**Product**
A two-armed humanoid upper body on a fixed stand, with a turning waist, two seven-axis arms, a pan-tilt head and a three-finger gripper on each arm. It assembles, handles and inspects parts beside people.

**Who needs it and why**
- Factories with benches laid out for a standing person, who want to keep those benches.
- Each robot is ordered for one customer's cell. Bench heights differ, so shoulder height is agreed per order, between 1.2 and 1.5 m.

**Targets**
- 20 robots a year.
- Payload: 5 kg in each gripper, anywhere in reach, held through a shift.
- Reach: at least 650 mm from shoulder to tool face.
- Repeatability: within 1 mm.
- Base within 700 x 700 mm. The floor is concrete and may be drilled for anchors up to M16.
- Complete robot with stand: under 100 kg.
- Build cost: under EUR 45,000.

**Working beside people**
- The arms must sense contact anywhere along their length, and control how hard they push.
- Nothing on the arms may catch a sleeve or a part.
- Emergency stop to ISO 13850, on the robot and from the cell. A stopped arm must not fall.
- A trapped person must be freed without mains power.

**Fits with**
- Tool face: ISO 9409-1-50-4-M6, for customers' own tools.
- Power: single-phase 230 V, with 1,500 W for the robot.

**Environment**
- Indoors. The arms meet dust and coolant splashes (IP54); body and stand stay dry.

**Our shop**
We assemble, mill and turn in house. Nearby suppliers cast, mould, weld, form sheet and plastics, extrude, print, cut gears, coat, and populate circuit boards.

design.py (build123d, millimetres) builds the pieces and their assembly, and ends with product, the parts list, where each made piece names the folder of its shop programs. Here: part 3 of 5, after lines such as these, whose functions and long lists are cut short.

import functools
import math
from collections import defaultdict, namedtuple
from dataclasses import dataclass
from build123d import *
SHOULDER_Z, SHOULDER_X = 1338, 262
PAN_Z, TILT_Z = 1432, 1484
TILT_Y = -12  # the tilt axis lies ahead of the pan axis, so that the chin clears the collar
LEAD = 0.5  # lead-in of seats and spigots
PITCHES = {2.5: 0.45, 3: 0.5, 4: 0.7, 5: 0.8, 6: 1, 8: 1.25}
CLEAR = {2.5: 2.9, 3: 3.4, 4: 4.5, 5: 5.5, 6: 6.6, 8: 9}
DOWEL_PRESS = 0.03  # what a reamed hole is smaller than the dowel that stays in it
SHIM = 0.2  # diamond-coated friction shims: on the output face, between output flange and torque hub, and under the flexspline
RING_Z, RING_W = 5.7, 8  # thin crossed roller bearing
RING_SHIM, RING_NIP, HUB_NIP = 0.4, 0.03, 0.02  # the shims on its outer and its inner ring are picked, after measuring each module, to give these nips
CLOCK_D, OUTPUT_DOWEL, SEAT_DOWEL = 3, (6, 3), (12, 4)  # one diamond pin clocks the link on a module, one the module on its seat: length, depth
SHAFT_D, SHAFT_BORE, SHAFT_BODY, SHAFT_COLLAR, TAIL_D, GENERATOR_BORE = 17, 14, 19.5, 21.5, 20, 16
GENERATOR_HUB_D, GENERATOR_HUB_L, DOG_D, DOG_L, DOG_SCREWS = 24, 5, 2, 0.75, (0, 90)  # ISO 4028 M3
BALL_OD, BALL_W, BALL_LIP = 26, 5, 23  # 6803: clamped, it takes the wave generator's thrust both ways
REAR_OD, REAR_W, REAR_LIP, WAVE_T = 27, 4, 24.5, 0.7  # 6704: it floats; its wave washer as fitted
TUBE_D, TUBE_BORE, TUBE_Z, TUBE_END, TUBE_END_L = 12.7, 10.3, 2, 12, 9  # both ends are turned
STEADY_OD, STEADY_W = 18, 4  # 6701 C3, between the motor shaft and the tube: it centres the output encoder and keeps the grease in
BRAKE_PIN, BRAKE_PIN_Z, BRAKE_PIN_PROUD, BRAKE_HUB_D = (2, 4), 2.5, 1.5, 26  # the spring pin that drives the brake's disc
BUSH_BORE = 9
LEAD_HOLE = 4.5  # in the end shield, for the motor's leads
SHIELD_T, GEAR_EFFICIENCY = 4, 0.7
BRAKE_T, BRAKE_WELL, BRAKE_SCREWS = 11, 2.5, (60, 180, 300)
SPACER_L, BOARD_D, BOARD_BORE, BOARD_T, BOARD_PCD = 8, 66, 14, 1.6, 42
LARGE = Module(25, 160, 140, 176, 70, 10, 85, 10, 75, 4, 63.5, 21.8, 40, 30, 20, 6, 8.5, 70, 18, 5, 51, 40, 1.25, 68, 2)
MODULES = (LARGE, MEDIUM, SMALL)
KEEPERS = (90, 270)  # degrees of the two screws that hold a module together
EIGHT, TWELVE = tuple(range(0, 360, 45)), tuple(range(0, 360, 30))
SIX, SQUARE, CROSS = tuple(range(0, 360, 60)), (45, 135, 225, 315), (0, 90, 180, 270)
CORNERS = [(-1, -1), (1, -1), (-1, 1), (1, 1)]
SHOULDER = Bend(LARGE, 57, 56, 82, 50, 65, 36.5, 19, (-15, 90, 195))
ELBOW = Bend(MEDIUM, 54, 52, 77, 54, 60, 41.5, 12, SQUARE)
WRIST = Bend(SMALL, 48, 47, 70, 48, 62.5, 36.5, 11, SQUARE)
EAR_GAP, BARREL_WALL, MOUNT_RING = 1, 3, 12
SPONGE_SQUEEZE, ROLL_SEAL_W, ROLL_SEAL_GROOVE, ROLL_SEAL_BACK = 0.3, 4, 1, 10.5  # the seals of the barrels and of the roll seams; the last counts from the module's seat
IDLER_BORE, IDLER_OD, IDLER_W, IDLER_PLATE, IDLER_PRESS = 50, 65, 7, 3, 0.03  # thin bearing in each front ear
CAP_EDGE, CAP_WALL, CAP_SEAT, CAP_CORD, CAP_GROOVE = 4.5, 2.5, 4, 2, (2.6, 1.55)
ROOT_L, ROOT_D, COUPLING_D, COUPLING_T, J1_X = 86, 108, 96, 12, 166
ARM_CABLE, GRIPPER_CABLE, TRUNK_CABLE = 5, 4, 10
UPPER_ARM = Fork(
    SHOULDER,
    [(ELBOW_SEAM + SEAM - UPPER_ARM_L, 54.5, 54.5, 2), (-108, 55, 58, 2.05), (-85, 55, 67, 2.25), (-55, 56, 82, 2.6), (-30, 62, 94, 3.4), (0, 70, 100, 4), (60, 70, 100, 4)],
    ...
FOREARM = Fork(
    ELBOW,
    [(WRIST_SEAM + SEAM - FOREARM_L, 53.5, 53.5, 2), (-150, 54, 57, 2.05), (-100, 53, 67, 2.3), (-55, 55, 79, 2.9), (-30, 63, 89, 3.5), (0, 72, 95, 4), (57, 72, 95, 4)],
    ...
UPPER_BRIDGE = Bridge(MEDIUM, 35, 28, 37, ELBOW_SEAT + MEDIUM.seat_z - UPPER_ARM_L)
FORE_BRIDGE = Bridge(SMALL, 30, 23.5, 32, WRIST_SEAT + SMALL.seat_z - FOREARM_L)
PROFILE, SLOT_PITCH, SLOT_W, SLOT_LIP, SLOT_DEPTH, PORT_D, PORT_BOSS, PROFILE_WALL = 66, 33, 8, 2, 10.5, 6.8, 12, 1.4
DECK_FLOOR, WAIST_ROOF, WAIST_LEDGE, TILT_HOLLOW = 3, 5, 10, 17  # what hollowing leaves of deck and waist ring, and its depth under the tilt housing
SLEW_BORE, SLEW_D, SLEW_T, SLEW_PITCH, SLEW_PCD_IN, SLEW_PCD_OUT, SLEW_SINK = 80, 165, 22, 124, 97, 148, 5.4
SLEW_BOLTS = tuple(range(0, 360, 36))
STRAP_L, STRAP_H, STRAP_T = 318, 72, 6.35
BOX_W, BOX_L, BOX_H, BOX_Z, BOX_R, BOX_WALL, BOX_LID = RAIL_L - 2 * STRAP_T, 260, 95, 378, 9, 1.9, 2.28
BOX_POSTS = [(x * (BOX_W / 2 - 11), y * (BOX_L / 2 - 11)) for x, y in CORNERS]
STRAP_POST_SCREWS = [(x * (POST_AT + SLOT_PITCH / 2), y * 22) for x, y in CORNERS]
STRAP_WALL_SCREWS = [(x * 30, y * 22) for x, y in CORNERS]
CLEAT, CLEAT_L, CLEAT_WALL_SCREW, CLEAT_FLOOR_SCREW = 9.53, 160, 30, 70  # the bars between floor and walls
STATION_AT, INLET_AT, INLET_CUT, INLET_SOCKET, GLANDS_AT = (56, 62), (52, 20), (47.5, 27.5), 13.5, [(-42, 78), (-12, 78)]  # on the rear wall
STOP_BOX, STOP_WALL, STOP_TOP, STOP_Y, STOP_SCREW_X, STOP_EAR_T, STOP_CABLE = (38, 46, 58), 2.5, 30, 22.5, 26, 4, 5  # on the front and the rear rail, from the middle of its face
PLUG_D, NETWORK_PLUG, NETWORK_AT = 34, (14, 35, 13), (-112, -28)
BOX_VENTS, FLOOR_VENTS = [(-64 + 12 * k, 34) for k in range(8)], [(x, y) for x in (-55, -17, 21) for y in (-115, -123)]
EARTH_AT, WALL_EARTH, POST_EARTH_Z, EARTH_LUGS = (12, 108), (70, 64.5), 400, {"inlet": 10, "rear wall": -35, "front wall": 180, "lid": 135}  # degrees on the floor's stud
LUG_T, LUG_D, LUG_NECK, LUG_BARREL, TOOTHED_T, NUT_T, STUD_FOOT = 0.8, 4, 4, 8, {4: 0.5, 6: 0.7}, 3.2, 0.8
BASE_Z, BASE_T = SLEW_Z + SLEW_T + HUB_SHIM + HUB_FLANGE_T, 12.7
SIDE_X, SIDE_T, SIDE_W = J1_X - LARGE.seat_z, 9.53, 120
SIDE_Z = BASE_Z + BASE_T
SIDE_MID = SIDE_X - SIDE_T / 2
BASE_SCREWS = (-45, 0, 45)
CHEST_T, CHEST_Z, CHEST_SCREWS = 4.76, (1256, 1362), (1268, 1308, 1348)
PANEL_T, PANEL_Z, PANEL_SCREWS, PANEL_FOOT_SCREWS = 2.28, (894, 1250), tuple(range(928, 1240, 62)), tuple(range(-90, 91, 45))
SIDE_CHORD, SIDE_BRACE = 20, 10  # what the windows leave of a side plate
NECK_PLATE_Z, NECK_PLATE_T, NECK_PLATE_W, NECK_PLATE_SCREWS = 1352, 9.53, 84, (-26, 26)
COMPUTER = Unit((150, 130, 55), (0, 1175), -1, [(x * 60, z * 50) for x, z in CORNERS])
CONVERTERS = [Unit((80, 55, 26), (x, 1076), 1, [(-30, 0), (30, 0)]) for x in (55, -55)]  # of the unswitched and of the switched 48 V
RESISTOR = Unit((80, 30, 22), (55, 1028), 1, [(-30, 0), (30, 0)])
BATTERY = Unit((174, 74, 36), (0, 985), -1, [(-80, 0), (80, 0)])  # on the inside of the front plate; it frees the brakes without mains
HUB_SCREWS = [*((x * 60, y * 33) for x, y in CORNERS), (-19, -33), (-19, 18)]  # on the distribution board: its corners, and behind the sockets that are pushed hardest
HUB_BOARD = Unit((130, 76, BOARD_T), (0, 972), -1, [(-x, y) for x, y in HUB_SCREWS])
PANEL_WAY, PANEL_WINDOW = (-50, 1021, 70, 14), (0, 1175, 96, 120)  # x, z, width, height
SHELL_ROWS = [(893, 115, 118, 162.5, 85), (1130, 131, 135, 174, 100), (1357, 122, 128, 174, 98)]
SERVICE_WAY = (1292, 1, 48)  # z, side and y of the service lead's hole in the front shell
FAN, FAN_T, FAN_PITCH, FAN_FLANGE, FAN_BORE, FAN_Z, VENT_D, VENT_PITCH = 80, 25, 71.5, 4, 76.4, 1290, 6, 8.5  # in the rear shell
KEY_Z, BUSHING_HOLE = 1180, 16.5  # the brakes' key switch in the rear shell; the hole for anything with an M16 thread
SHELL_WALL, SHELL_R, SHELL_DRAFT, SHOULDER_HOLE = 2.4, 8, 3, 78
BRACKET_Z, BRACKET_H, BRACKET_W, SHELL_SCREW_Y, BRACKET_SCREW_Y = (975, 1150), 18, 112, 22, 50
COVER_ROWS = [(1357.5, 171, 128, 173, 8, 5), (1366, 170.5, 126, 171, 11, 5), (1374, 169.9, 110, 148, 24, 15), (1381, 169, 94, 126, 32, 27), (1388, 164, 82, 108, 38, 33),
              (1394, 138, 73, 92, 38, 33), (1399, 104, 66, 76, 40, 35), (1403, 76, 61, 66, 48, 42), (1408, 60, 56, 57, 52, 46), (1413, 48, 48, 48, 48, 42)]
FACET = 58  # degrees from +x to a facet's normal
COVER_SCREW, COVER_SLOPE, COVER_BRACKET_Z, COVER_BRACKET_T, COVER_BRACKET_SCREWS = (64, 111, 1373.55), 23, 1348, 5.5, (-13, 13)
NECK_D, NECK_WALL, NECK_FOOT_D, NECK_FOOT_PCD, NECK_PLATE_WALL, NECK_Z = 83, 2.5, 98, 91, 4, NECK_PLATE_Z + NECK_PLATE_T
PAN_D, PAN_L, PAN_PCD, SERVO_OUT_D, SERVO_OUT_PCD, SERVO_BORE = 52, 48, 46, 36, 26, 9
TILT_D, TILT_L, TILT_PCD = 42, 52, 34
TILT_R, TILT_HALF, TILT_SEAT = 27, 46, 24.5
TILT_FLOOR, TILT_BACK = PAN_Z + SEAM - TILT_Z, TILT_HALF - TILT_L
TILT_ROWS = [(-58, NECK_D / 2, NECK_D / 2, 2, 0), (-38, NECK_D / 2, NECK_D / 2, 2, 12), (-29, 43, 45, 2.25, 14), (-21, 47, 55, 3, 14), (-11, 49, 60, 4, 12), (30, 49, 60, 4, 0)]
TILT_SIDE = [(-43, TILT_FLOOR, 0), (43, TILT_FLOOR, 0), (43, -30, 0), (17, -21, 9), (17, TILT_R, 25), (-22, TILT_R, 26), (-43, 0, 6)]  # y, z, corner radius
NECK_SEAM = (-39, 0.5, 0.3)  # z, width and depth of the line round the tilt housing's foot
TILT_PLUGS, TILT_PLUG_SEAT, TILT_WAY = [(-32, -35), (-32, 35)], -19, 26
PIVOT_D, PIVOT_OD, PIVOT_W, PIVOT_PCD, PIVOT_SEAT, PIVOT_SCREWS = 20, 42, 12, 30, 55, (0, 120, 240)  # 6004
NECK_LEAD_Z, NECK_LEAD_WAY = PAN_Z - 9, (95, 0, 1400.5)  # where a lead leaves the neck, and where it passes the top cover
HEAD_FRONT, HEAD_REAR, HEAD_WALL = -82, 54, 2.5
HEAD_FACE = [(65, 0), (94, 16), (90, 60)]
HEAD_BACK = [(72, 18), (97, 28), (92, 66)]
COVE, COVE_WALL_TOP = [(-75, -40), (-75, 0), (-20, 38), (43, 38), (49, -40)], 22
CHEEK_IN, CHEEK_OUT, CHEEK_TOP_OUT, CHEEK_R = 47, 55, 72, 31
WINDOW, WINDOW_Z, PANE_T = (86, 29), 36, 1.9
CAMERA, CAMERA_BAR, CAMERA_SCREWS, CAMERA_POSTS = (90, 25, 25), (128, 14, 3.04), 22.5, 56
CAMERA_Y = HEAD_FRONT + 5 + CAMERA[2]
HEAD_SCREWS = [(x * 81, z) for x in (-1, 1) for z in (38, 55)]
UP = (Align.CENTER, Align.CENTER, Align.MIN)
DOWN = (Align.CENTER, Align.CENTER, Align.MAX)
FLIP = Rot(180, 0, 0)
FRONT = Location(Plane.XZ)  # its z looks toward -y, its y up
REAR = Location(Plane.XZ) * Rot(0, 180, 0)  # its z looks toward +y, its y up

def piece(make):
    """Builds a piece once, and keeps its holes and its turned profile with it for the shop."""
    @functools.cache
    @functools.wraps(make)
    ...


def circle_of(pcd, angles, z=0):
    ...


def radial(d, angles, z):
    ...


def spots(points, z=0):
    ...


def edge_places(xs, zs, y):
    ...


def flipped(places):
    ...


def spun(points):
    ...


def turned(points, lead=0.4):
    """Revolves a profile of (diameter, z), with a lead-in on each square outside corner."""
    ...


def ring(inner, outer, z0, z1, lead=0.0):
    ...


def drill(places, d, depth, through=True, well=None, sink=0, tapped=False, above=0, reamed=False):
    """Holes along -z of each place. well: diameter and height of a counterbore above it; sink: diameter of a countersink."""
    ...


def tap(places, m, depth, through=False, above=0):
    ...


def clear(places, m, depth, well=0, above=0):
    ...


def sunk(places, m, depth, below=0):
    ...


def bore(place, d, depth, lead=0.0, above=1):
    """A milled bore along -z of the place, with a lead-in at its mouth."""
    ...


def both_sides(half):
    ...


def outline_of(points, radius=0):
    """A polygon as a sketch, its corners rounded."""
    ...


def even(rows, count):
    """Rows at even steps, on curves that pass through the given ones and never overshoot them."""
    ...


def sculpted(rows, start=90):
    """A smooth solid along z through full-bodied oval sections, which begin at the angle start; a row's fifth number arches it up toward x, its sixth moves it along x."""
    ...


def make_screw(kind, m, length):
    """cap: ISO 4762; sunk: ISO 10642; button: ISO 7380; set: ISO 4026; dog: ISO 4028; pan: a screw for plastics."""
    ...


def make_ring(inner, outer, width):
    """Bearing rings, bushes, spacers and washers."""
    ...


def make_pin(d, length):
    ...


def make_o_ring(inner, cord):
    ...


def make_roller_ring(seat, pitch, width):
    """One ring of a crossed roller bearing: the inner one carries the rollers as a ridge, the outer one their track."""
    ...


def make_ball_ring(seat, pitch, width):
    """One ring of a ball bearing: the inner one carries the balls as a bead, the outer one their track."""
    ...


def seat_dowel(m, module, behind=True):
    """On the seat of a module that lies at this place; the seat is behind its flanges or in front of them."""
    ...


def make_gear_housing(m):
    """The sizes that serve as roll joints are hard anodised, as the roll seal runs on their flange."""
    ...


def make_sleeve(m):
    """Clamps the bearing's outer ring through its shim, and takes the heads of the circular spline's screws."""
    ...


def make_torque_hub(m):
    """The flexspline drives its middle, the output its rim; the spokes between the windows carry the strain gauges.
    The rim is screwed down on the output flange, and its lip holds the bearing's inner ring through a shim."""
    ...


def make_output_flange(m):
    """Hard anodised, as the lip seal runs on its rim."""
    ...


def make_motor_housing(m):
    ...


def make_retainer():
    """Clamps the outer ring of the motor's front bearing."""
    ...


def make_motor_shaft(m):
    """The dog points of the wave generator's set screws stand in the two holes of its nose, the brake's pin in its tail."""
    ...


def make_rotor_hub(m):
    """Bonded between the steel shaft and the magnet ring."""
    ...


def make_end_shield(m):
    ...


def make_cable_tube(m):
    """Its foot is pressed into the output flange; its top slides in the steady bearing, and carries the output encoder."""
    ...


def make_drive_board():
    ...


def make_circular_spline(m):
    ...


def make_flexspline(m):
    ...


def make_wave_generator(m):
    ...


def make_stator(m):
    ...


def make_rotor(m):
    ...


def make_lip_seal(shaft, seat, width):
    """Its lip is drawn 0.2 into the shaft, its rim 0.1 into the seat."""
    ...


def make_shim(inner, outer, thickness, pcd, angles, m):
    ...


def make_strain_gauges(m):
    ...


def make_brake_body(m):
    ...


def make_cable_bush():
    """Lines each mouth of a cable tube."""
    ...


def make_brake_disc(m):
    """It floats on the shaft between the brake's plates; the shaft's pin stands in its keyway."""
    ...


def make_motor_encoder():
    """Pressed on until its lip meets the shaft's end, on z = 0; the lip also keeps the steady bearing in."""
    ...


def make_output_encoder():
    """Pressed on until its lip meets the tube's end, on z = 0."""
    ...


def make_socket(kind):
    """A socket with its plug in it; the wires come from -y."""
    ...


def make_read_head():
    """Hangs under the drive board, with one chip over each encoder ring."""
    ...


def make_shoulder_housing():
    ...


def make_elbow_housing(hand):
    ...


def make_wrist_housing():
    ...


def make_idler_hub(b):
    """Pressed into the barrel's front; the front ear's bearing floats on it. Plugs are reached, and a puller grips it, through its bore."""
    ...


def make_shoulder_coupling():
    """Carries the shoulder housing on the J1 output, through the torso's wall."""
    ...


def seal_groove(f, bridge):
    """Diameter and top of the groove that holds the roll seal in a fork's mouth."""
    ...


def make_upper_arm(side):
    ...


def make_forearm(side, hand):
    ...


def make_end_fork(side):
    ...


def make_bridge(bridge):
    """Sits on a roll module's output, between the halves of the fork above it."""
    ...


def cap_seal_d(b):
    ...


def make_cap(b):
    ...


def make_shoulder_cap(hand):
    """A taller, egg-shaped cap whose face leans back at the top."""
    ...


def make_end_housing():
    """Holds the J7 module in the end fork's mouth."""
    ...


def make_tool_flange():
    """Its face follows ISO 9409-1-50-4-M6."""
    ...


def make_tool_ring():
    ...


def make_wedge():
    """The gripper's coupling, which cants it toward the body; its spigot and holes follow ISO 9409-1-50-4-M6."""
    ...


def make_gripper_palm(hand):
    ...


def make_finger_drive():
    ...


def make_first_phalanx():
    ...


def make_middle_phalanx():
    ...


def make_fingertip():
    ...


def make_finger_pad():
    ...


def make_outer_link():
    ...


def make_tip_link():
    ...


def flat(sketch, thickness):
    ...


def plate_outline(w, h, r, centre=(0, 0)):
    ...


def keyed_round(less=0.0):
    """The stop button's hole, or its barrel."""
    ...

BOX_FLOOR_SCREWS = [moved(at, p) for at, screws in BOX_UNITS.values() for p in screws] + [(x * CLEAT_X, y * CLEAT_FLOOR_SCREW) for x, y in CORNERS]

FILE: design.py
@piece
def make_box_floor():
    with BuildPart() as floor:
        flat(plate_outline(BOX_W, BOX_L, BOX_R), BOX_LID)
        clear(spots([*BOX_POSTS, *BOX_FLOOR_SCREWS, EARTH_AT], BOX_LID), 4, BOX_LID)
        with BuildSketch():  # air inlet
            with Locations(FLOOR_VENTS):
                SlotOverall(34, 5)
        extrude(amount=BOX_LID, mode=Mode.SUBTRACT)
    return floor.part


@piece
def make_box_cleat():
    """Ties the floor to both walls."""
    with BuildPart() as cleat:
        Box(CLEAT, CLEAT, CLEAT_L)
        tap([Pos(CLEAT / 2, 0, s * CLEAT_WALL_SCREW) * Rot(0, 90, 0) for s in (-1, 1)], 4, CLEAT, through=True)
        tap(edge_places([0], (-CLEAT_FLOOR_SCREW, CLEAT_FLOOR_SCREW), -CLEAT / 2), 4, CLEAT, through=True)
    return cleat.part


@piece
def make_earth_lug(m):
    """A crimped ring terminal; its barrel lies along x."""
    with BuildPart() as lug:
        with BuildSketch():
            Circle(m)
            Rectangle(m + LUG_NECK + 1, LUG_D, align=(Align.MIN, Align.CENTER))
            Circle(m / 2 + 0.15, mode=Mode.SUBTRACT)
        extrude(amount=LUG_T)
        with BuildSketch(Plane.YZ.offset(m + LUG_NECK)):
            with Locations((0, LUG_D / 2)):
                RectangleRounded(LUG_D, LUG_D, 1)
                Circle(1.25, mode=Mode.SUBTRACT)
        extrude(amount=LUG_BARREL)
    return lug.part


@piece
def make_weld_stud():
    with BuildPart() as stud:
        turned([(0, 0), (5.5, 0), (5.5, STUD_FOOT), (4, STUD_FOOT), (4, 10), (0, 10)], 0)
    return stud.part


@piece
def make_box_strap():
    with BuildPart() as strap:
        flat(plate_outline(STRAP_L, STRAP_H, 4), STRAP_T)
        with BuildSketch():
            with GridLocations(172, 0, 2, 1):
                RectangleRounded(84, STRAP_H - 26, 8)
        extrude(amount=STRAP_T, mode=Mode.SUBTRACT)
        clear(spots(STRAP_POST_SCREWS, STRAP_T), 6, STRAP_T)
        tap(spots(STRAP_WALL_SCREWS, STRAP_T), 4, STRAP_T, through=True)
    return strap.part


@piece
def make_standoff(across, length, m):
    with BuildPart() as standoff:
        with BuildSketch():
            RegularPolygon(across / 2, 6, major_radius=False)
        extrude(amount=length)
        if length > 30:
            tap([FLIP, Pos(0, 0, length)], m, 12)
        else:
            tap([Pos(0, 0, length)], m, length, through=True)
    return standoff.part


@piece
def make_cased_unit(size, screws, fins=0):
    """A bought electronic unit that stands on z = 0, with tapped holes under it and a terminal ledge."""
    w, l, h = size
    with BuildPart() as unit:
        Box(w, l, h, align=UP)
        with Locations((0, l / 2, h)):
            Box(0.8 * w, min(24, l / 2), h / 2.5, align=DOWN, mode=Mode.SUBTRACT)
        if fins:
            with Locations((0, -8, h)):
                with GridLocations(w / (fins + 1), 0, fins, 1):
                    Box(w / (fins + 1) / 2, l - 50, 5, align=DOWN, mode=Mode.SUBTRACT)
        tap(flipped(spots(screws)), 4, 7)
    return unit.part


@piece
def make_stop_button():
    with BuildPart() as button:
        turned([(0, 39), (22, 38), (30, 33), (30, 25), (22, 20), (22, 11), (29.5, 11), (29.5, 0), (0, 0)], 0)
        extrude(keyed_round(0.3), amount=-13)
    return button.part


@piece
def make_stop_contacts():
    with BuildPart() as contacts:
        Cylinder(14.5, 14, align=DOWN)
        with Locations((0, 0, -14)):
            Box(38, 20, 33 - STOP_WALL, align=DOWN)
        extrude(keyed_round(0.3), amount=STOP_WALL - 13, mode=Mode.SUBTRACT)
    return contacts.part


STOP_PLACE = Pos(0, STOP_Y, STOP_TOP) * Rot(0, 0, 90)
STOP_SCREWS = edge_places((-STOP_SCREW_X, STOP_SCREW_X), [SLOT_PITCH / 2], STOP_EAR_T)


@piece
def make_stop_housing():
    """Holds a stop button upright before or behind the deck, clear of the hands' sweep."""
    w, l, h = STOP_BOX
    with BuildPart() as housing:
        with Locations((0, 0, STOP_TOP)):
            Box(w, l, h, align=(Align.CENTER, Align.MIN, Align.MAX))
        fillet(housing.faces().sort_by(Axis.Y)[-1].edges(), STOP_WALL)
        extrude(REAR * plate_outline(2 * STOP_SCREW_X + 14, 20, 4, (0, SLOT_PITCH / 2)), amount=STOP_EAR_T)
        with Locations((0, 0, STOP_TOP - STOP_WALL)):
            Box(w - 2 * STOP_WALL, l - STOP_WALL, h - 2 * STOP_WALL, align=(Align.CENTER, Align.MIN, Align.MAX), mode=Mode.SUBTRACT)
        extrude(STOP_PLACE * keyed_round(), amount=-STOP_WALL, mode=Mode.SUBTRACT)
        drill([Pos(0, STOP_Y, STOP_TOP - h) * FLIP], STOP_CABLE, STOP_WALL)
        clear(STOP_SCREWS, 6, STOP_EAR_T)
    return housing.part


@piece
def make_station_socket():
    with BuildPart() as socket:
        turned([(0, 2), (11, 2), (11, 12), (14, 12), (14, 3), (20, 3), (20, 0), (16, 0), (16, -8), (12, -8), (12, -14), (0, -14)], 0)
    return socket.part


@piece
def make_key_switch():
    with BuildPart() as switch:
        turned([(0, 3), (17, 3), (19, 2), (19, 0), (16, 0), (16, -8), (14, -8), (14, -30), (0, -30)], 0)
        with Locations((0, 0, 3)):  # the key's slot
            Box(1.5, 7, 10, align=DOWN, mode=Mode.SUBTRACT)
    return switch.part


@piece
def make_mains_inlet():
    w, h = INLET_CUT
    with BuildPart() as inlet:
        Box(w + 4, h + 3.5, 3, align=UP)
        Box(w - 0.2, h - 0.2, 24, align=DOWN)
        with Locations((0, 0, -BOX_WALL - 0.05)):  # its spring catches
            Box(10, h + 0.8, 2, align=DOWN)
        with Locations((-INLET_SOCKET, 0, 3)):
            Box(17, 24, 17, align=DOWN, mode=Mode.SUBTRACT)
        with Locations((0, 0, 3)):  # fuse drawer
            Box(7, 24, 1, align=UP)
        with Locations((14, 0, 3)):  # switch
            Box(13, 19, 3, align=UP)
    return inlet.part


@piece
def make_mains_connector():
    with BuildPart() as connector:
        Box(17.04, 24.04, 17, align=DOWN)
        with BuildSketch():
            RectangleRounded(19, 30, 4)
        with BuildSketch(Plane.XY.offset(48)):
            RectangleRounded(11, 11, 5)
        loft()
    return connector.part


@piece
def make_network_plug():
    with BuildPart() as plug:
        w, l, h = NETWORK_PLUG
        Box(w, l - 12, h, align=(Align.CENTER, Align.MAX, Align.MIN))
        with Locations((0, 0, h / 2)):
            Box(11.7, l, 8, align=(Align.CENTER, Align.MAX, Align.CENTER))
    return plug.part


@piece
def make_gland():
    with BuildPart() as gland:
        turned([(TRUNK_CABLE, 23), (15, 23), (19, 18), (19, 0), (16, 0), (16, -8), (TRUNK_CABLE, -8)], 0)
    return gland.part


@piece
def make_mains_plug():
    with BuildPart() as plug:
        turned([(0, 0), (9, 0), (12, 18), (PLUG_D, 32), (PLUG_D, 52), (0, 52)], 0)
        with GridLocations(19, 0, 2, 1):
            with Locations((0, 0, 52)):
                Cylinder(2.4, 19, align=UP)
    return plug.part


# ================================================================ torso frame
@piece
def make_torso_base():
    with BuildPart() as base:
        flat(plate_outline(2 * SIDE_X + 4, SIDE_W, 6), BASE_T)
        drill([Pos(0, 0, BASE_T)], 60, BASE_T)
        clear(circle_of(SLEW_PCD_IN, SLEW_BOLTS, BASE_T), 5, BASE_T)
        sunk(flipped(spots([(x * SIDE_MID, y) for x in (-1, 1) for y in BASE_SCREWS])), 5, BASE_T)
        tap([p for s in (-1, 1) for p in edge_places(PANEL_FOOT_SCREWS, [BASE_T / 2], s * SIDE_W / 2)], 4, 9)
    return base.part


def side_windows(w, h):
    """A tall window is two triangles, with a brace between them."""
    if h < w:
        return [plate_outline(w, h, 14)]
    short = 1 - SIDE_BRACE / 2 * math.hypot(w, h) / (w * h)
    return [Rot(0, 0, a) * Pos(w / 2, h / 2) * outline_of([(0, 0), (-short * w, 0), (0, -short * h)], 6) for a in (0, 180)]


@piece
def make_side_plate():
    """Drawn flat about the J1 axis: x runs fore and aft, y up."""
    m, foot, half = LARGE, SIDE_Z - SHOULDER_Z, SIDE_W / 2
    with BuildPart() as plate:
        with BuildSketch():
            add(outline_of(both_sides([(half, foot), (half, 24), (36, 44), (18, 53.5)]), 4))
            for low, high in ((BRACKET_Z[0] + 22, BRACKET_Z[1] - 18), (BRACKET_Z[1] + 18, SHOULDER_Z - 72), (SIDE_Z + 24, BRACKET_Z[0] - 8)):
                add([Pos(0, (low + high) / 2 - SHOULDER_Z) * window for window in side_windows(SIDE_W - 2 * SIDE_CHORD, high - low)], mode=Mode.SUBTRACT)
        extrude(amount=SIDE_T)
        drill([Pos(0, 0, SIDE_T)], m.motor_d + 0.6, SIDE_T)
        tap(circle_of(m.mount_pcd, m.bolts, SIDE_T), 4, SIDE_T, through=True)
        drill(seat_dowel(m, Pos(0, 0, SIDE_T + m.seat_z) * Rot(0, 180, 0)), CLOCK_D - DOWEL_PRESS, SIDE_T, reamed=True)
        tap(spots([(s * BRACKET_SCREW_Y, z - SHOULDER_Z) for s in (-1, 1) for z in BRACKET_Z], SIDE_T), 4, SIDE_T, through=True)
        tap([Pos(x, foot, SIDE_T / 2) * Rot(90, 0, 0) for x in BASE_SCREWS], 5, 14)
        tap([Pos(s * half, z - SHOULDER_Z, SIDE_T / 2) * Rot(0, 90 * s, 0) for s in (-1, 1) for z in CHEST_SCREWS + PANEL_SCREWS], 4, 9)
    return plate.part


@piece
def make_chest_plate():
    """Drawn flat: y is the height above the floor less that of its lower edge."""
    low, high = CHEST_Z
    with BuildPart() as plate:
        flat(plate_outline(2 * SIDE_X, high - low, 4, (0, (high - low) / 2)), CHEST_T)
        extrude(plate_outline(150, 52, 16, (0, 42)), amount=CHEST_T, mode=Mode.SUBTRACT)
        clear(chest_places([(s * SIDE_MID, z) for s in (-1, 1) for z in CHEST_SCREWS] + [(x, NECK_PLATE_Z + NECK_PLATE_T / 2) for x in NECK_PLATE_SCREWS]), 4, CHEST_T)
        tap(chest_places([(s * COVER_SCREW[0] + x, COVER_BRACKET_Z) for s in (-1, 1) for x in COVER_BRACKET_SCREWS]), 3, CHEST_T, through=True)
    return plate.part


def chest_places(points):
    return [Pos(x, z - CHEST_Z[0], CHEST_T) for x, z in points]


def unit_places(unit, z):
    return [Pos(unit.at[0] + x, unit.at[1] + y - PANEL_Z[0], z) for x, y in unit.screws]


PANEL_PLACES = spots([(s * SIDE_MID, z - PANEL_Z[0]) for s in (-1, 1) for z in PANEL_SCREWS] + [(x, BASE_Z + BASE_T / 2 - PANEL_Z[0]) for x in PANEL_FOOT_SCREWS], PANEL_T)


def panel_blank():
    """Front and rear panel are screwed to the base and to both side plates, and make a closed box of the frame."""
    low, high = PANEL_Z
    flat(plate_outline(2 * SIDE_X, high - low, 4, (0, (high - low) / 2)), PANEL_T)
    clear(PANEL_PLACES, 4, PANEL_T)


@piece
def make_front_plate():
    with BuildPart() as plate:
        panel_blank()
        clear(unit_places(BATTERY, PANEL_T), 4, PANEL_T)
    return plate.part


@piece
def make_board_plate():
    with BuildPart() as plate:
        panel_blank()
        for x, z, w, h in (PANEL_WAY, PANEL_WINDOW):
            extrude(plate_outline(w, h, 6, (x, z - PANEL_Z[0])), amount=PANEL_T, mode=Mode.SUBTRACT)
        clear([p for unit in (COMPUTER, *CONVERTERS, RESISTOR) for p in unit_places(unit, PANEL_T)], 4, PANEL_T)
        clear(unit_places(HUB_BOARD, PANEL_T), 3, PANEL_T)
    return plate.part


@piece
def make_distribution_board():
    with BuildPart() as board:
        Box(*HUB_BOARD.size, align=UP)
        with Locations(HUB_SCREWS):
            Hole(3.2 / 2)
    return board.part


@piece
def make_neck_plate():
    with BuildPart() as plate:
        flat(plate_outline(NECK_PLATE_W, SIDE_W, 2), NECK_PLATE_T)
        drill([Pos(0, 0, NECK_PLATE_T)], 60, NECK_PLATE_T)
        tap(circle_of(NECK_FOOT_PCD, SQUARE, NECK_PLATE_T), 3, NECK_PLATE_T, through=True)
        tap(edge_places(NECK_PLATE_SCREWS, [NECK_PLATE_T / 2], SIDE_W / 2) + edge_places(NECK_PLATE_SCREWS, [NECK_PLATE_T / 2], -SIDE_W / 2), 4, 9)
    return plate.part


# ================================================================ torso shells
def shell_body(inset=0.0, past=0.0, rows=SHELL_ROWS):
    """The rear half of the torso, or the room in it; it reaches a little past the seam."""
    draft, sections = math.tan(math.radians(SHELL_DRAFT)), []
    for k, (z, front, deep, wide, side) in enumerate(rows):
        half = [(wide + (20 + 100 * past) * draft, -20 - 100 * past), (wide - side * draft, side), (front, deep)]
        with BuildSketch() as section:
            add(outline_of(both_sides(half), SHELL_R))
            if inset:
                offset(amount=-inset)
        sections.append(Pos(0, 0, z + past * (k - 1)) * section.face())
    return Solid.make_loft([s.outer_wire() for s in sections], ruled=True)


def shell_screw(z, s=1, y=SHELL_SCREW_Y):
    """Where a screw meets the side of the rear shell, square to it."""
    (z0, *_, x0, _), (z1, *_, x1, _) = SHELL_ROWS[:2] if z < SHELL_ROWS[1][0] else SHELL_ROWS[1:]
    lean, draft = (x1 - x0) / (z1 - z0), math.tan(math.radians(SHELL_DRAFT))
    return Location(Plane((s * (x0 + lean * (z - z0) - y * draft), y, z), x_dir=(-s * draft, 1, 0), z_dir=(s, draft, -lean)))


def shoulder_holes():
    add(Solid.make_cylinder(SHOULDER_HOLE / 2, 100, Plane((J1_X - 20, 0, SHOULDER_Z), z_dir=(1, 0, 0))), mode=Mode.SUBTRACT)
    add(Solid.make_cylinder(SHOULDER_HOLE / 2, 100, Plane((20 - J1_X, 0, SHOULDER_Z), z_dir=(-1, 0, 0))), mode=Mode.SUBTRACT)


def back_place(z):
    """On the outside of the rear shell's upper facet."""
    (z0, _, y0, *_), (z1, _, y1, *_) = SHELL_ROWS[1:]
    lean = (y1 - y0) / (z1 - z0)
    return Location(Plane((0, y0 + lean * (z - z0), z), x_dir=(-1, 0, 0), z_dir=(0, 1, -lean)))


FAN_SCREWS = [(x * FAN_PITCH / 2, y * FAN_PITCH / 2) for x, y in CORNERS]
VENTS = [(VENT_PITCH * (i + j / 2), VENT_PITCH * j * math.sqrt(3) / 2) for j in range(-4, 5) for i in range(-4, 5) if abs(i + j) <= 4]


@piece
def make_fan():
    """Frame and rotor as one, below z = 0."""
    with BuildPart() as fan:
        for z in (-FAN_FLANGE, -FAN_T):
            flat(Pos(0, 0, z) * plate_outline(FAN, FAN, 4), FAN_FLANGE)
        Cylinder(FAN / 2 - 0.5, FAN_T, align=DOWN)
        with Locations(FAN_SCREWS):
            Cylinder(3.8, FAN_T, align=DOWN)
        Cylinder(FAN_BORE / 2, FAN_T, align=DOWN, mode=Mode.SUBTRACT)
        Cylinder(17.5, FAN_T - 1, align=DOWN)
        with PolarLocations(FAN / 4, 4):
            Box(FAN / 2 - 2, 3, 3, align=DOWN)
        with Locations([Rot(0, 0, k * 360 / 7) * Pos(26, 0, -14) * Rot(45, 0, 0) for k in range(7)]):
            Box(21, 20, 1.2)
        drill(spots(FAN_SCREWS), 4.3, FAN_T)
    return fan.part


@piece
def make_torso_shell(rear):
    """Air comes in through the open bottom, and leaves through the fan's holes in the rear shell."""
    with BuildPart() as shell:
        add(shell_body())
        add(shell_body(SHELL_WALL, 0.1), mode=Mode.SUBTRACT)
        split(bisect_by=Plane((0, 0.25, 0), z_dir=(0, 1, 0)))
        shoulder_holes()
        clear([shell_screw(z, s) for z in BRACKET_Z for s in (-1, 1)], 4, SHELL_WALL + 0.5, above=1)
        if rear:
            drill([back_place(FAN_Z) * p for p in spots(VENTS)], VENT_D, SHELL_WALL + 0.5, above=1)
            clear([back_place(FAN_Z) * p for p in spots(FAN_SCREWS)], 4, SHELL_WALL + 0.5, above=1)
            drill([back_place(KEY_Z)], BUSHING_HOLE, SHELL_WALL + 0.5, above=1)
        else:
            drill([shell_screw(*SERVICE_WAY)], TUBE_BORE, SHELL_WALL + 0.5, above=1)
    return shell.part


def cover_section(z, wide, deep, facet, r):
    c, s = math.cos(math.radians(FACET)), math.sin(math.radians(FACET))
    side, front = (facet - c * wide) / s, (facet - s * deep) / c
    halves = math.tan(math.radians(FACET / 2)), math.tan(math.radians(45 - FACET / 2))
    r = min(r, 0.96 * min(side / halves[0], front / halves[1], math.hypot(wide - front, deep - side) / sum(halves)))
    return Pos(0, 0, z) * outline_of(both_sides([(front, -deep), (wide, -side), (wide, side), (front, deep)]), r).face().outer_wire()


def cover_rows(wall=0.0):
    """Sections of the top cover, or of the room that a wall of even thickness leaves in it."""
    rows, fine = even(COVER_ROWS, 32), even(COVER_ROWS, 401)
    fine += [[b + k * (b - a) for a, b in zip(*fine[-2:])] for k in range(1, 30)]
    inside = lambda z, i: min(row[i] - math.sqrt(wall ** 2 - (row[0] - z) ** 2) for row in fine if abs(row[0] - z) < wall)
    return [[z, inside(z, 1), inside(z, 2), inside(z, 3), r] for z, *_, r in rows] if wall else [row[:5] for row in rows]


def cover_body(wall=0.0):
    return Solid.make_loft([cover_section(*row) for row in cover_rows(wall)])


COVER_PLACES = [Rot(0, 0, a) * Pos(s * COVER_SCREW[0], *COVER_SCREW[1:]) * Rot(-COVER_SLOPE, 0, 0) for a in (0, 180) for s in (-1, 1)]


@piece
def make_top_cover():
    with BuildPart() as cover:
        add(cover_body())
        add(cover_body(SHELL_WALL), mode=Mode.SUBTRACT)
        shoulder_holes()
        clear(COVER_PLACES, 3, SHELL_WALL + 1, above=1)
        drill([Pos(NECK_LEAD_WAY)], 10, SHELL_WALL + 2, above=2)
    return cover.part


@piece
def make_shell_bracket(z):
    """Stands on a side plate and takes a screw of each shell."""
    with BuildPart() as bracket:
        with BuildSketch(Plane.XY.offset(z - BRACKET_H / 2)):
            foot = [(SIDE_X, BRACKET_W / 2), (SIDE_X + 5, BRACKET_W / 2), (SIDE_X + 5, 42), (SIDE_X + 20, 32), (180, 32)]
            add(outline_of(foot + [(x, -y) for x, y in reversed(foot)]))
            add(plate_outline(26, 48, 6, (SIDE_X + 19, 0)), mode=Mode.SUBTRACT)
        extrude(amount=BRACKET_H)
        face = shell_screw(z) * Pos(0, 0, -SHELL_WALL)
        for seat in (face, Location(Plane((face.position.X, -face.position.Y, face.position.Z), z_dir=Vector(*(v * k for v, k in zip(Plane(face).z_dir, (1, -1, 1))))))):
            split(bisect_by=Plane(seat), keep=Keep.BOTTOM)
            drill([seat], 3.2, 12, through=False, above=1)
        clear(bracket_screws(z), 4, 5)
    return bracket.part


def bracket_screws(z):
    return [Pos(SIDE_X + 5, s * BRACKET_SCREW_Y, z) * Rot(0, 90, 0) for s in (-1, 1)]


COVER_BRACKET_PLACES = [REAR * Pos(x, COVER_BRACKET_Z, SIDE_W / 2 + CHEST_T + COVER_BRACKET_T) for x in COVER_BRACKET_SCREWS]


@piece
def make_cover_bracket():
    """Stands on a chest plate, under a screw of the top cover."""
    y, z = SIDE_W / 2 + CHEST_T, COVER_BRACKET_Z
    seat = Pos(0, *COVER_SCREW[1:]) * Rot(-COVER_SLOPE, 0, 0) * Pos(0, 0, -SHELL_WALL)
    with BuildPart() as bracket:
        with Locations((0, y, z)):
            Box(36, COVER_BRACKET_T, 20, align=(Align.CENTER, Align.MIN, Align.CENTER))
        extrude(Plane.YZ * outline_of([(y, z - 10), (y + 12, z - 10), (116, z + 10), (116, z + 34), (107, z + 34), (y, z + 10)]), amount=6, both=True)
        split(bisect_by=Plane(seat), keep=Keep.BOTTOM)
        drill([seat], 2.4, 10, through=False, above=1)
        clear(COVER_BRACKET_PLACES, 3, COVER_BRACKET_T)
    return bracket.part


@piece
def make_service_plug():
    """A pluggable terminal block that hangs by its tab under a shell screw; its y points down."""
    with BuildPart() as plug:
        Box(9, 12, 1.5, align=UP)
        with Locations((0, 24, 0)):
            Box(14, 36, 14, align=UP)
        Hole(CLEAR[4] / 2)
    return plug.part

# ================================================================ neck and head
@piece
def make_neck_column():
    top = PAN_Z - NECK_Z
    with BuildPart() as column:
        turned([(NECK_D - 2 * NECK_WALL, 0), (NECK_FOOT_D, 0), (NECK_FOOT_D, NECK_PLATE_WALL), (NECK_D, NECK_PLATE_WALL), (NECK_D, top), (SERVO_OUT_D + 1, top),
                (SERVO_OUT_D + 1, top - NECK_PLATE_WALL), (NECK_D - 2 * NECK_WALL, top - NECK_PLATE_WALL)])
        clear(circle_of(NECK_FOOT_PCD, SQUARE, NECK_PLATE_WALL), 3, NECK_PLATE_WALL)
        sunk(circle_of(PAN_PCD, SQUARE, top), 3, NECK_PLATE_WALL)
        drill(radial(NECK_D, [0], NECK_LEAD_Z - NECK_Z), 6, NECK_WALL + 1, above=1)
    return column.part


@piece
def make_servo_case(d, length, pcd, at_back):
    """A hollow servo actuator below z = 0, with the seat of its output in its top."""
    with BuildPart() as case:
        turned([(SERVO_BORE, -length), (d, -length), (d, 0), (SERVO_OUT_D + 0.4, 0), (SERVO_OUT_D + 0.4, -8), (SERVO_BORE, -8)])
        tap(flipped(circle_of(pcd, SQUARE, -length)) if at_back else circle_of(pcd, SQUARE), 3, 7.5)
    return case.part


@piece
def make_servo_output(proud):
    with BuildPart() as output:
        ring(SERVO_BORE, SERVO_OUT_D, -7.9, proud, 0.3)
        tap(circle_of(SERVO_OUT_PCD, SQUARE, proud), 3, 7)
    return output.part


@piece
def make_tilt_housing():
    """Drawn about the pan axis, at the height of the tilt axis, which runs along its y; its front lies toward -x."""
    left, right = Pos(TILT_Y, 0, 0) * REAR, Pos(TILT_Y, 0, 0) * FRONT
    with BuildPart() as housing:
        add(sculpted(TILT_ROWS))
        with BuildSketch(Plane.XZ) as side:
            add(outline_of([corner[:2] for corner in TILT_SIDE]))
            for y, z, r in TILT_SIDE[3:]:
                fillet(side.vertices().sort_by_distance((y, z))[0], r)
        extrude(amount=TILT_HALF, both=True, mode=Mode.INTERSECT)
        z, wide, deep = NECK_SEAM
        add(spun([(NECK_D / 2 - deep, z), (NECK_D, z), (NECK_D, z + wide), (NECK_D / 2 - deep, z + wide)]), mode=Mode.SUBTRACT)
        bore(left * Pos(0, 0, TILT_HALF), TILT_D + 0.1, TILT_L, LEAD)
        bore(right * Pos(0, 0, TILT_HALF), PIVOT_OD - 2, TILT_HALF + TILT_BACK - 4)
        bore(right * Pos(0, 0, TILT_HALF), PIVOT_OD - 0.02, PIVOT_W, LEAD)
        drill([right * Pos(0, 0, 4 - TILT_BACK)], SERVO_BORE, 4)
        with BuildSketch(Plane.XY.offset(TILT_FLOOR)):  # hollowed from below, with the cables' way from the middle
            Circle(NECK_D / 2 - 3.5)
            Circle(SERVO_OUT_D / 2 + 1, mode=Mode.SUBTRACT)
            with Locations((0, -TILT_WAY / 2)):
                SlotCenterToCenter(TILT_WAY, 10, rotation=90)
        extrude(amount=TILT_HOLLOW, mode=Mode.SUBTRACT)
        drill([Pos(0, -TILT_WAY, TILT_R)], 9, TILT_R - TILT_FLOOR - TILT_HOLLOW)
        drill(circle_of(SERVO_OUT_PCD, SQUARE, TILT_FLOOR + TILT_SEAT), CLEAR[3], TILT_SEAT, well=(7, TILT_R - TILT_FLOOR - TILT_SEAT))
        clear([right * p for p in circle_of(TILT_PCD, SQUARE, 4 - TILT_BACK)], 3, 4)
        drill(flipped(spots(TILT_PLUGS, TILT_PLUG_SEAT)), 3, 5.8, through=False, tapped=True, well=(7, 12))
    return housing.part


def head_body(inset, front, rear):
    sections = []
    for y, corners in ((front, HEAD_FACE), (rear, HEAD_BACK)):
        with BuildSketch() as section:
            add(outline_of(both_sides(corners), 8))
            if inset:
                offset(amount=-inset)
        sections.append(FRONT * Pos(0, 0, -y) * section.face().outer_wire())
    return Solid.make_loft(sections, ruled=True)


def cove(grow=0.0):
    """The hollow under the head in which the neck swings, or the wall round it."""
    with BuildSketch() as outline:
        add(outline_of(COVE, 5))
        if grow:
            offset(amount=grow)
            split(bisect_by=Plane((0, COVE_WALL_TOP, 0), z_dir=(0, 1, 0)), keep=Keep.BOTTOM)
    return Solid.extrude((Plane.YZ.offset(-CHEEK_IN - grow) * outline.sketch).face(), (2 * (CHEEK_IN + grow), 0, 0))


TO_LEFT, TO_RIGHT = Rot(0, -90, 0), Rot(0, 90, 0)
WINDOW_PLACE = FRONT * Pos(0, WINDOW_Z, -HEAD_FRONT)


@piece
def make_head_shell():
    with BuildPart() as head:
        add(head_body(0, HEAD_FRONT, HEAD_REAR))
        fillet(head.faces().sort_by(Axis.Y)[0].edges(), 5)
        for s in (-1, 1):
            with BuildPart():
                with BuildSketch(Plane.YZ.offset(s * CHEEK_IN)):
                    Circle(CHEEK_R)
                    add(outline_of([(-22, -16), (26, -9), (40, 24), (-50, 14)]))
                extrude(amount=s * (CHEEK_TOP_OUT - CHEEK_IN))
                split(bisect_by=Plane((s * CHEEK_OUT, 0, -CHEEK_R), z_dir=(s, 0, -0.38)), keep=Keep.BOTTOM)
        bosses = Solid.make_cylinder(PIVOT_PCD / 2 + 7, 200, Plane.YZ.offset(-100))
        add(head_body(HEAD_WALL, HEAD_FRONT + 4, HEAD_REAR + 0.5).cut(cove(HEAD_WALL), bosses), mode=Mode.SUBTRACT)
        add(cove(), mode=Mode.SUBTRACT)
        extrude(WINDOW_PLACE * plate_outline(WINDOW[0] + 0.6, WINDOW[1] + 0.6, 2.3), amount=-PANE_T, mode=Mode.SUBTRACT)
        extrude(WINDOW_PLACE * plate_outline(WINDOW[0] - 4, WINDOW[1] - 6, 2), amount=-5, mode=Mode.SUBTRACT)
        for s in (-1, 1):  # posts of the camera and ribs of the back
            add(Solid.make_cylinder(5, CAMERA_Y - HEAD_FRONT - 1, Plane((s * CAMERA_POSTS, HEAD_FRONT + 1, WINDOW_Z), z_dir=(0, 1, 0))))
            with Locations((s * 84, HEAD_REAR, 46.5)):
                Box(16, 14, 28, align=(Align.CENTER, Align.MAX, Align.CENTER))
        drill([REAR * p for p in spots([(s * CAMERA_POSTS, WINDOW_Z) for s in (-1, 1)], CAMERA_Y)], 2.3, 12, through=False)
        drill([REAR * p for p in spots(HEAD_SCREWS, HEAD_REAR)], 2.3, 11, through=False)
        clear([TO_LEFT * p for p in circle_of(SERVO_OUT_PCD, SQUARE, CHEEK_IN + 7)], 3, 7, well=40)
        bore(TO_RIGHT * Pos(0, 0, 100), PIVOT_PCD + 8, 100 - PIVOT_SEAT)
        bore(TO_RIGHT * Pos(0, 0, PIVOT_SEAT), PIVOT_D + 3.3, 9)
        drill([TO_RIGHT * p for p in circle_of(PIVOT_PCD, PIVOT_SCREWS, PIVOT_SEAT)], 2.3, 8)
    return head.part


@piece
def make_head_back():
    with BuildPart() as back:
        extrude(REAR * Pos(0, 0, HEAD_REAR) * outline_of(both_sides(HEAD_BACK), 8), amount=5, dir=(0, 1, 0))
        fillet(back.faces().sort_by(Axis.Y)[-1].edges(), 3)
        with BuildSketch(REAR * Pos(0, 44, HEAD_REAR)):  # vents
            with GridLocations(9, 0, 9, 1):
                SlotOverall(18, 3, rotation=90)
        extrude(amount=5, mode=Mode.SUBTRACT)
        clear([REAR * p for p in spots(HEAD_SCREWS, HEAD_REAR + 2.5)], 3, 2.5, well=3)
    return back.part


@piece
def make_head_pivot():
    """The tilt axis' idle side, a sliding fit in its bearing."""
    nose, pin = TILT_HALF - PIVOT_W, PIVOT_D - 0.02
    with BuildPart() as pivot:
        turned([(0, nose), (pin, nose), (pin, TILT_HALF), (PIVOT_D + 3, TILT_HALF), (PIVOT_D + 3, PIVOT_SEAT), (PIVOT_PCD + 7, PIVOT_SEAT),
                (PIVOT_PCD + 7, PIVOT_SEAT + 2.5), (0, PIVOT_SEAT + 2.5)])
        clear(circle_of(PIVOT_PCD, PIVOT_SCREWS, PIVOT_SEAT + 2.5), 3, 2.5)
    return pivot.part


@piece
def make_window():
    with BuildPart() as pane:
        flat(plate_outline(*WINDOW, 2), PANE_T)
    return pane.part


@piece
def make_camera():
    """Its back lies on z = 0."""
    with BuildPart() as camera:
        with BuildSketch():
            SlotOverall(*CAMERA[:2])
        extrude(amount=CAMERA[2])
        with Locations(spots([(-32, 0), (-3, 0), (18, 0), (33, 0)], CAMERA[2])):
            Cylinder(5, 1.5, align=DOWN, mode=Mode.SUBTRACT)
        tap(flipped(spots([(-CAMERA_SCREWS, 0), (CAMERA_SCREWS, 0)])), 3, 5)
    return camera.part


@piece
def make_camera_bar():
    with BuildPart() as bar:
        flat(plate_outline(*CAMERA_BAR[:2], 3), CAMERA_BAR[2])
        clear(spots([(s * x, 0) for s in (-1, 1) for x in (CAMERA_SCREWS, CAMERA_POSTS)], CAMERA_BAR[2]), 3, CAMERA_BAR[2])
    return bar.part


# ================================================================ list of pieces
PIECES, SHAPES, PLACES = {}, {}, defaultdict(list)
BODIES = defaultdict(list, stand=[])
JOINS, JOINTS, COUPLES, LOOPS, DRIVES, TOOLS, CABLES = [], [], [], [], [], [], []
AL, AL_HARD, AL_SHEET, AL_PROFILE = "aluminium 6061-T6", "aluminium 7075-T6", "aluminium 5052-H32", "aluminium 6063-T6"
BLACK, BLACK_METAL, GREY = "#2b2c2e plastic", "#1e1f20 paint", "#474c52 paint"
BUSHING_THREAD = [{"male": True, "d": 16, "pitch": 1.5, "from": [0, 0, 0], "to": [0, 0, -8]}]


def threads_of(shape):
    return [{"male": False, "d": h.d, "pitch": PITCHES[h.d], "from": rounded(h.at), "to": rounded(h.at - h.out * h.depth)} for h in shape.holes if h.tapped]


def rounded(vector):
    return [round(v, 4) for v in vector]


def made(name, shape, material=AL, finish="aluminium"):
    SHAPES[name], PIECES[name] = shape, {"folder": name.lower().replace(" ", "_"), "material": material, "finish": finish}
    if threads_of(shape):
        PIECES[name]["threads"] = threads_of(shape)


def bought(name, shape, what, material=None, finish=None, grams=None, threads=()):
    SHAPES[name], PIECES[name] = shape, {"bought": what}
    PIECES[name].update({k: v for k, v in dict(material=material, finish=finish, grams=grams, threads=[*threads_of(shape), *threads]).items() if v})


def list_module_pieces(m):
    n = m.size
    made(f"Gear housing {n}", make_gear_housing(m))
    made(f"Clamp sleeve {n}", make_sleeve(m))
    made(f"Torque hub {n}", make_torque_hub(m), AL_HARD)
    made(f"Output flange {n}", make_output_flange(m), AL_HARD)
    made(f"Motor housing {n}", make_motor_housing(m))
    made(f"Motor shaft {n}", make_motor_shaft(m), "steel C45", "steel")
    made(f"Rotor hub {n}", make_rotor_hub(m))
    made(f"End shield {n}", make_end_shield(m))
    made(f"Cable tube {n}", make_cable_tube(m))
    reducer = f"strain wave reducer, high-torque cup set {n} with hollow wave generator, {m.ratio} to 1, {m.average_nm} N m average load"
    weight = {25: 420, 20: 270, 17: 150}[n]
    bought(f"Circular spline {n}", make_circular_spline(m), reducer, "cast iron", "grey steel", 0.5 * weight)
    bought(f"Flexspline {n}", make_flexspline(m), reducer, "alloy steel", "bright steel", 0.2 * weight)
    bought(f"Wave generator {n}", make_wave_generator(m), reducer, "bearing steel", "bright steel", 0.3 * weight)
    motor, weights = f"frameless torque motor {m.stator_d} x {m.stack}, bore {m.rotor_bore}, 48 V, {m.motor_nm} N m", {25: (271, 113), 20: (192, 72), 17: (112, 49)}[n]
    bought(f"Stator {n}", make_stator(m), motor, "laminated silicon steel, copper", "copper", weights[0])
    bought(f"Rotor {n}", make_rotor(m), motor, "steel ring with neodymium magnets", "nickel", weights[1])
    brake, weights = f"spring-applied disc brake {m.brake_d} x {BRAKE_T}, bore {TAIL_D} with keyway, 24 V 6 W, {m.brake_nm} N m", {25: (180, 24), 20: (130, 19), 17: (85, 14)}[n]
    bought(f"Brake body {n}", make_brake_body(m), brake, "steel", "blackened steel", weights[0])
    bought(f"Brake disc {n}", make_brake_disc(m), brake, "steel", "steel", weights[1])
    bearing = f"crossed roller bearing {m.bore} x {m.ring_d} x {RING_W}, thin"
    bought(f"Output bearing {n} outer", make_roller_ring(m.ring_d, m.bore + 7, RING_W), bearing, "bearing steel", "ground steel", 0.8 * m.bore)
    bought(f"Output bearing {n} inner", make_roller_ring(m.bore, m.bore + 7, RING_W), bearing, "bearing steel", "ground steel", 0.75 * m.bore)
    for name, inner, outer, pcd, angles, screw in (("Output", m.output_pcd - 9, m.output_d - 3, m.output_pcd, [*m.bolts, m.dowel_angle], 4), ("Cup", m.boss_bore + 0.2, m.boss_d - 1, m.boss_pcd, EIGHT, m.boss_screw),
                                                   ("Hub", m.bore - 15, m.bore - 0.2, m.output_pcd, [*m.bolts, *KEEPERS], 4)):
        bought(f"{name} shim {n}", make_shim(inner, outer, SHIM, pcd, tuple(angles), screw), f"diamond-coated friction shim {inner:g} x {outer:g} x {SHIM}", "steel", "grey steel")
    bought(f"Bearing shim {n}", make_ring(m.ring_d - 5, m.ring_d - 0.1, RING_SHIM), f"shim ring {m.ring_d - 5} x {m.ring_d}, picked from 0.1 to 0.7 in steps of 0.02", "steel", "steel")
    bought(f"Inner ring shim {n}", make_ring(m.bore + 0.1, m.bore + 5, RING_SHIM), f"shim ring {m.bore} x {m.bore + 5}, picked from 0.1 to 0.7 in steps of 0.02", "steel", "steel")
    bought(f"Lip seal {n}", make_lip_seal(m.output_d, m.seal_d, 3.5), f"radial shaft seal {m.output_d} x {m.seal_d} x 3.5, NBR", "rubber NBR", "black rubber", 3)
    bought(f"Reducer O-ring {n}", make_o_ring(m.ring_d, 1.5), f"ORING {m.ring_d}x1.5")
    bought(f"Strain gauges {n}", make_strain_gauges(m), f"strain gauge bridge with amplifier on a ring foil, for {m.peak} N m", "FR4", "green", 3)


def list_drive_pieces():
    for m in MODULES:
        list_module_pieces(m)
    made("Drive board", make_drive_board(), "FR4", "blue")
    made("Bearing retainer", make_retainer(), "stainless steel 304", "stainless steel")
    for name, number, inner, outer, width, grams in (("Motor bearing", "6803-2RS", SHAFT_D, BALL_OD, BALL_W, 7), ("Tail bearing", "6704-2RS", TAIL_D, REAR_OD, REAR_W, 6),
                                                     ("Steady bearing", "6701-2RS C3", TUBE_END, STEADY_OD, STEADY_W, 3)):
        bearing = f"deep groove ball bearing {number}, {inner} x {outer} x {width}"
        for which, seat, share in (("outer", outer, 0.6), ("inner", inner, 0.4)):
            bought(f"{name} {which}", make_ball_ring(seat, (inner + outer) / 2, width), bearing, "bearing steel", "ground steel", round(share * grams, 1))
    bought("Wave washer", make_ring(REAR_OD - 3.4, REAR_OD - 0.3, WAVE_T), "bearing preload wave washer 23.6 x 26.7, 1.6 high when free, 40 N", "spring steel", "blackened steel", 0.3)
    bought("Brake pin", make_pin(BRAKE_PIN[0] + 0.04, BRAKE_PIN[1]), "slotted spring pin ISO 8752 2 x 4", "spring steel", "blackened steel", 0.1)
    bought("Dog point screw", make_screw("dog", 3, 5), "set screw with dog point ISO 4028 M3 x 5", "steel", "blackened steel", 0.2,
           [{"male": True, "d": 3, "pitch": PITCHES[3], "from": [0, 0, 0], "to": [0, 0, DOG_L - 5]}])
    bought("Motor encoder ring", make_motor_encoder(), "magnetic encoder ring 34 on a lipped hub, bore ground to order, 19.94 H5, 17 bit", "steel", "blackened steel", 9)
    bought("Output encoder ring", make_output_encoder(), "magnetic encoder ring 24 on a lipped hub, bore ground to order, 11.96 H5, absolute 19 bit", "steel", "blackened steel", 4)
    bought("Encoder read head", make_read_head(), "two-track magnetic encoder read head with non-volatile turn counter, 3.3 V, to solder", "FR4", "black plastic", 1)
    bought("Power socket", make_socket("Power"), "keyed locking board socket with crimp plug for AWG 20, 6 poles at 2 mm, 6.5 A each, 2 high", "PA6", "black plastic", 0.7)
    bought("Bus socket", make_socket("Bus"), "keyed locking board socket with crimp plug, 6 poles at 1.5 mm, 3 A each, 2 high", "PA6", "black plastic", 0.4)
    bought("Cable bush", make_cable_bush(), f"nylon cable bush for a {TUBE_BORE} mm hole, bore {BUSH_BORE}", "PA6", "black plastic", 0.3)
    bought("Lead sleeve", make_ring(3.7, LEAD_HOLE + 0.2, SHIELD_T + 1), "silicone sleeve 3.7 x 4.7 x 5", "silicone", "white rubber", 0.1)
    bought("Board spacer", make_ring(2.7, 5, SPACER_L), "nylon spacer 2.7 x 5 x 8", "PA6", "white plastic", 0.15)


def sponge_cord(b):
    return round((b.r - BARREL_WALL - b.module.gear_d / 2) / (1 - SPONGE_SQUEEZE))


def cap_seal(b):
    return f"Cap O-ring {cap_seal_d(b)}"


def list_arm_pieces():
    made("Shoulder coupling", make_shoulder_coupling())
    made("Shoulder housing", make_shoulder_housing())
    made("Wrist housing", make_wrist_housing())
    for side, half in ((-1, "front"), (1, "rear")):
        made(f"Upper arm {half}", make_upper_arm(side))
        made(f"End fork {half}", make_end_fork(side))
        for hand, arm in ARMS:
            made(f"Forearm {half} {arm}", make_forearm(side, hand))
    for hand, arm in ARMS:
        made(f"Elbow housing {arm}", make_elbow_housing(hand))
        made(f"Shoulder cap {arm}", make_shoulder_cap(hand), "PA12", BLACK)
    for b, joint in ((SHOULDER, "Shoulder"), (ELBOW, "Elbow"), (WRIST, "Wrist")):
        made(f"{joint} idler hub", make_idler_hub(b))
        bought(cap_seal(b), make_o_ring(cap_seal_d(b), CAP_CORD), f"ORING {cap_seal_d(b)}x{CAP_CORD}")
        cord = sponge_cord(b)
        inner = b.r - BARREL_WALL + b.module.gear_d / 2 - cord
        bought(f"{joint} barrel seal", make_o_ring(inner, cord), f"ring of closed-cell EPDM sponge cord {inner:g} x {cord}", "foam", "black rubber", cord)
    for title, f, bridge in (("Upper arm", UPPER_ARM, UPPER_BRIDGE), ("Forearm", FOREARM, FORE_BRIDGE)):
        shaft, (seat, _) = bridge.module.mount_d, seal_groove(f, bridge)
        bought(f"{title} roll seal", make_lip_seal(shaft, seat, ROLL_SEAL_W), f"radial shaft seal {shaft} x {seat} x {ROLL_SEAL_W}, NBR", "rubber NBR", "black rubber", 4)
    made("Elbow cap", make_cap(ELBOW), "PA12", BLACK)
    made("Wrist cap", make_cap(WRIST), "PA12", BLACK)
    made("Upper arm bridge", make_bridge(UPPER_BRIDGE))
    made("Forearm bridge", make_bridge(FORE_BRIDGE))
    made("End housing", make_end_housing())
    made("Tool flange", make_tool_flange())
    made("Tool ring", make_tool_ring())
    made("Gripper coupling", make_wedge(), AL, BLACK_METAL)
    bearing = "deep groove ball bearing 6810-2RS, 50 x 65 x 7"
    bought("Ear bearing outer", make_ball_ring(IDLER_OD, IDLER_BORE + 7.5, IDLER_W), bearing, "bearing steel", "ground steel", 30)
    bought("Ear bearing inner", make_ball_ring(IDLER_BORE, IDLER_BORE + 7.5, IDLER_W), bearing, "bearing steel", "ground steel", 22)
    gripper = "three-finger electric linkage gripper, 24 V 1.5 A, three worm gear servo drives of 4 N m"
    for hand, arm in ARMS:
        bought(f"Gripper palm {arm}", make_gripper_palm(hand), gripper, "aluminium", "#303236 paint", 780)
    bought("Finger drive", make_finger_drive(), gripper, "steel", BLACK_METAL, 110)
    for name, shape, grams in (("First phalanx", make_first_phalanx(), 50), ("Middle phalanx", make_middle_phalanx(), 45), ("Fingertip", make_fingertip(), 50),
                               ("Outer finger link", make_outer_link(), 15), ("Fingertip link", make_tip_link(), 10)):
        bought(name, shape, gripper, "aluminium", "#242524 paint", grams)
    bought("Finger pad", make_finger_pad(), gripper, "rubber", "black rubber", 2)
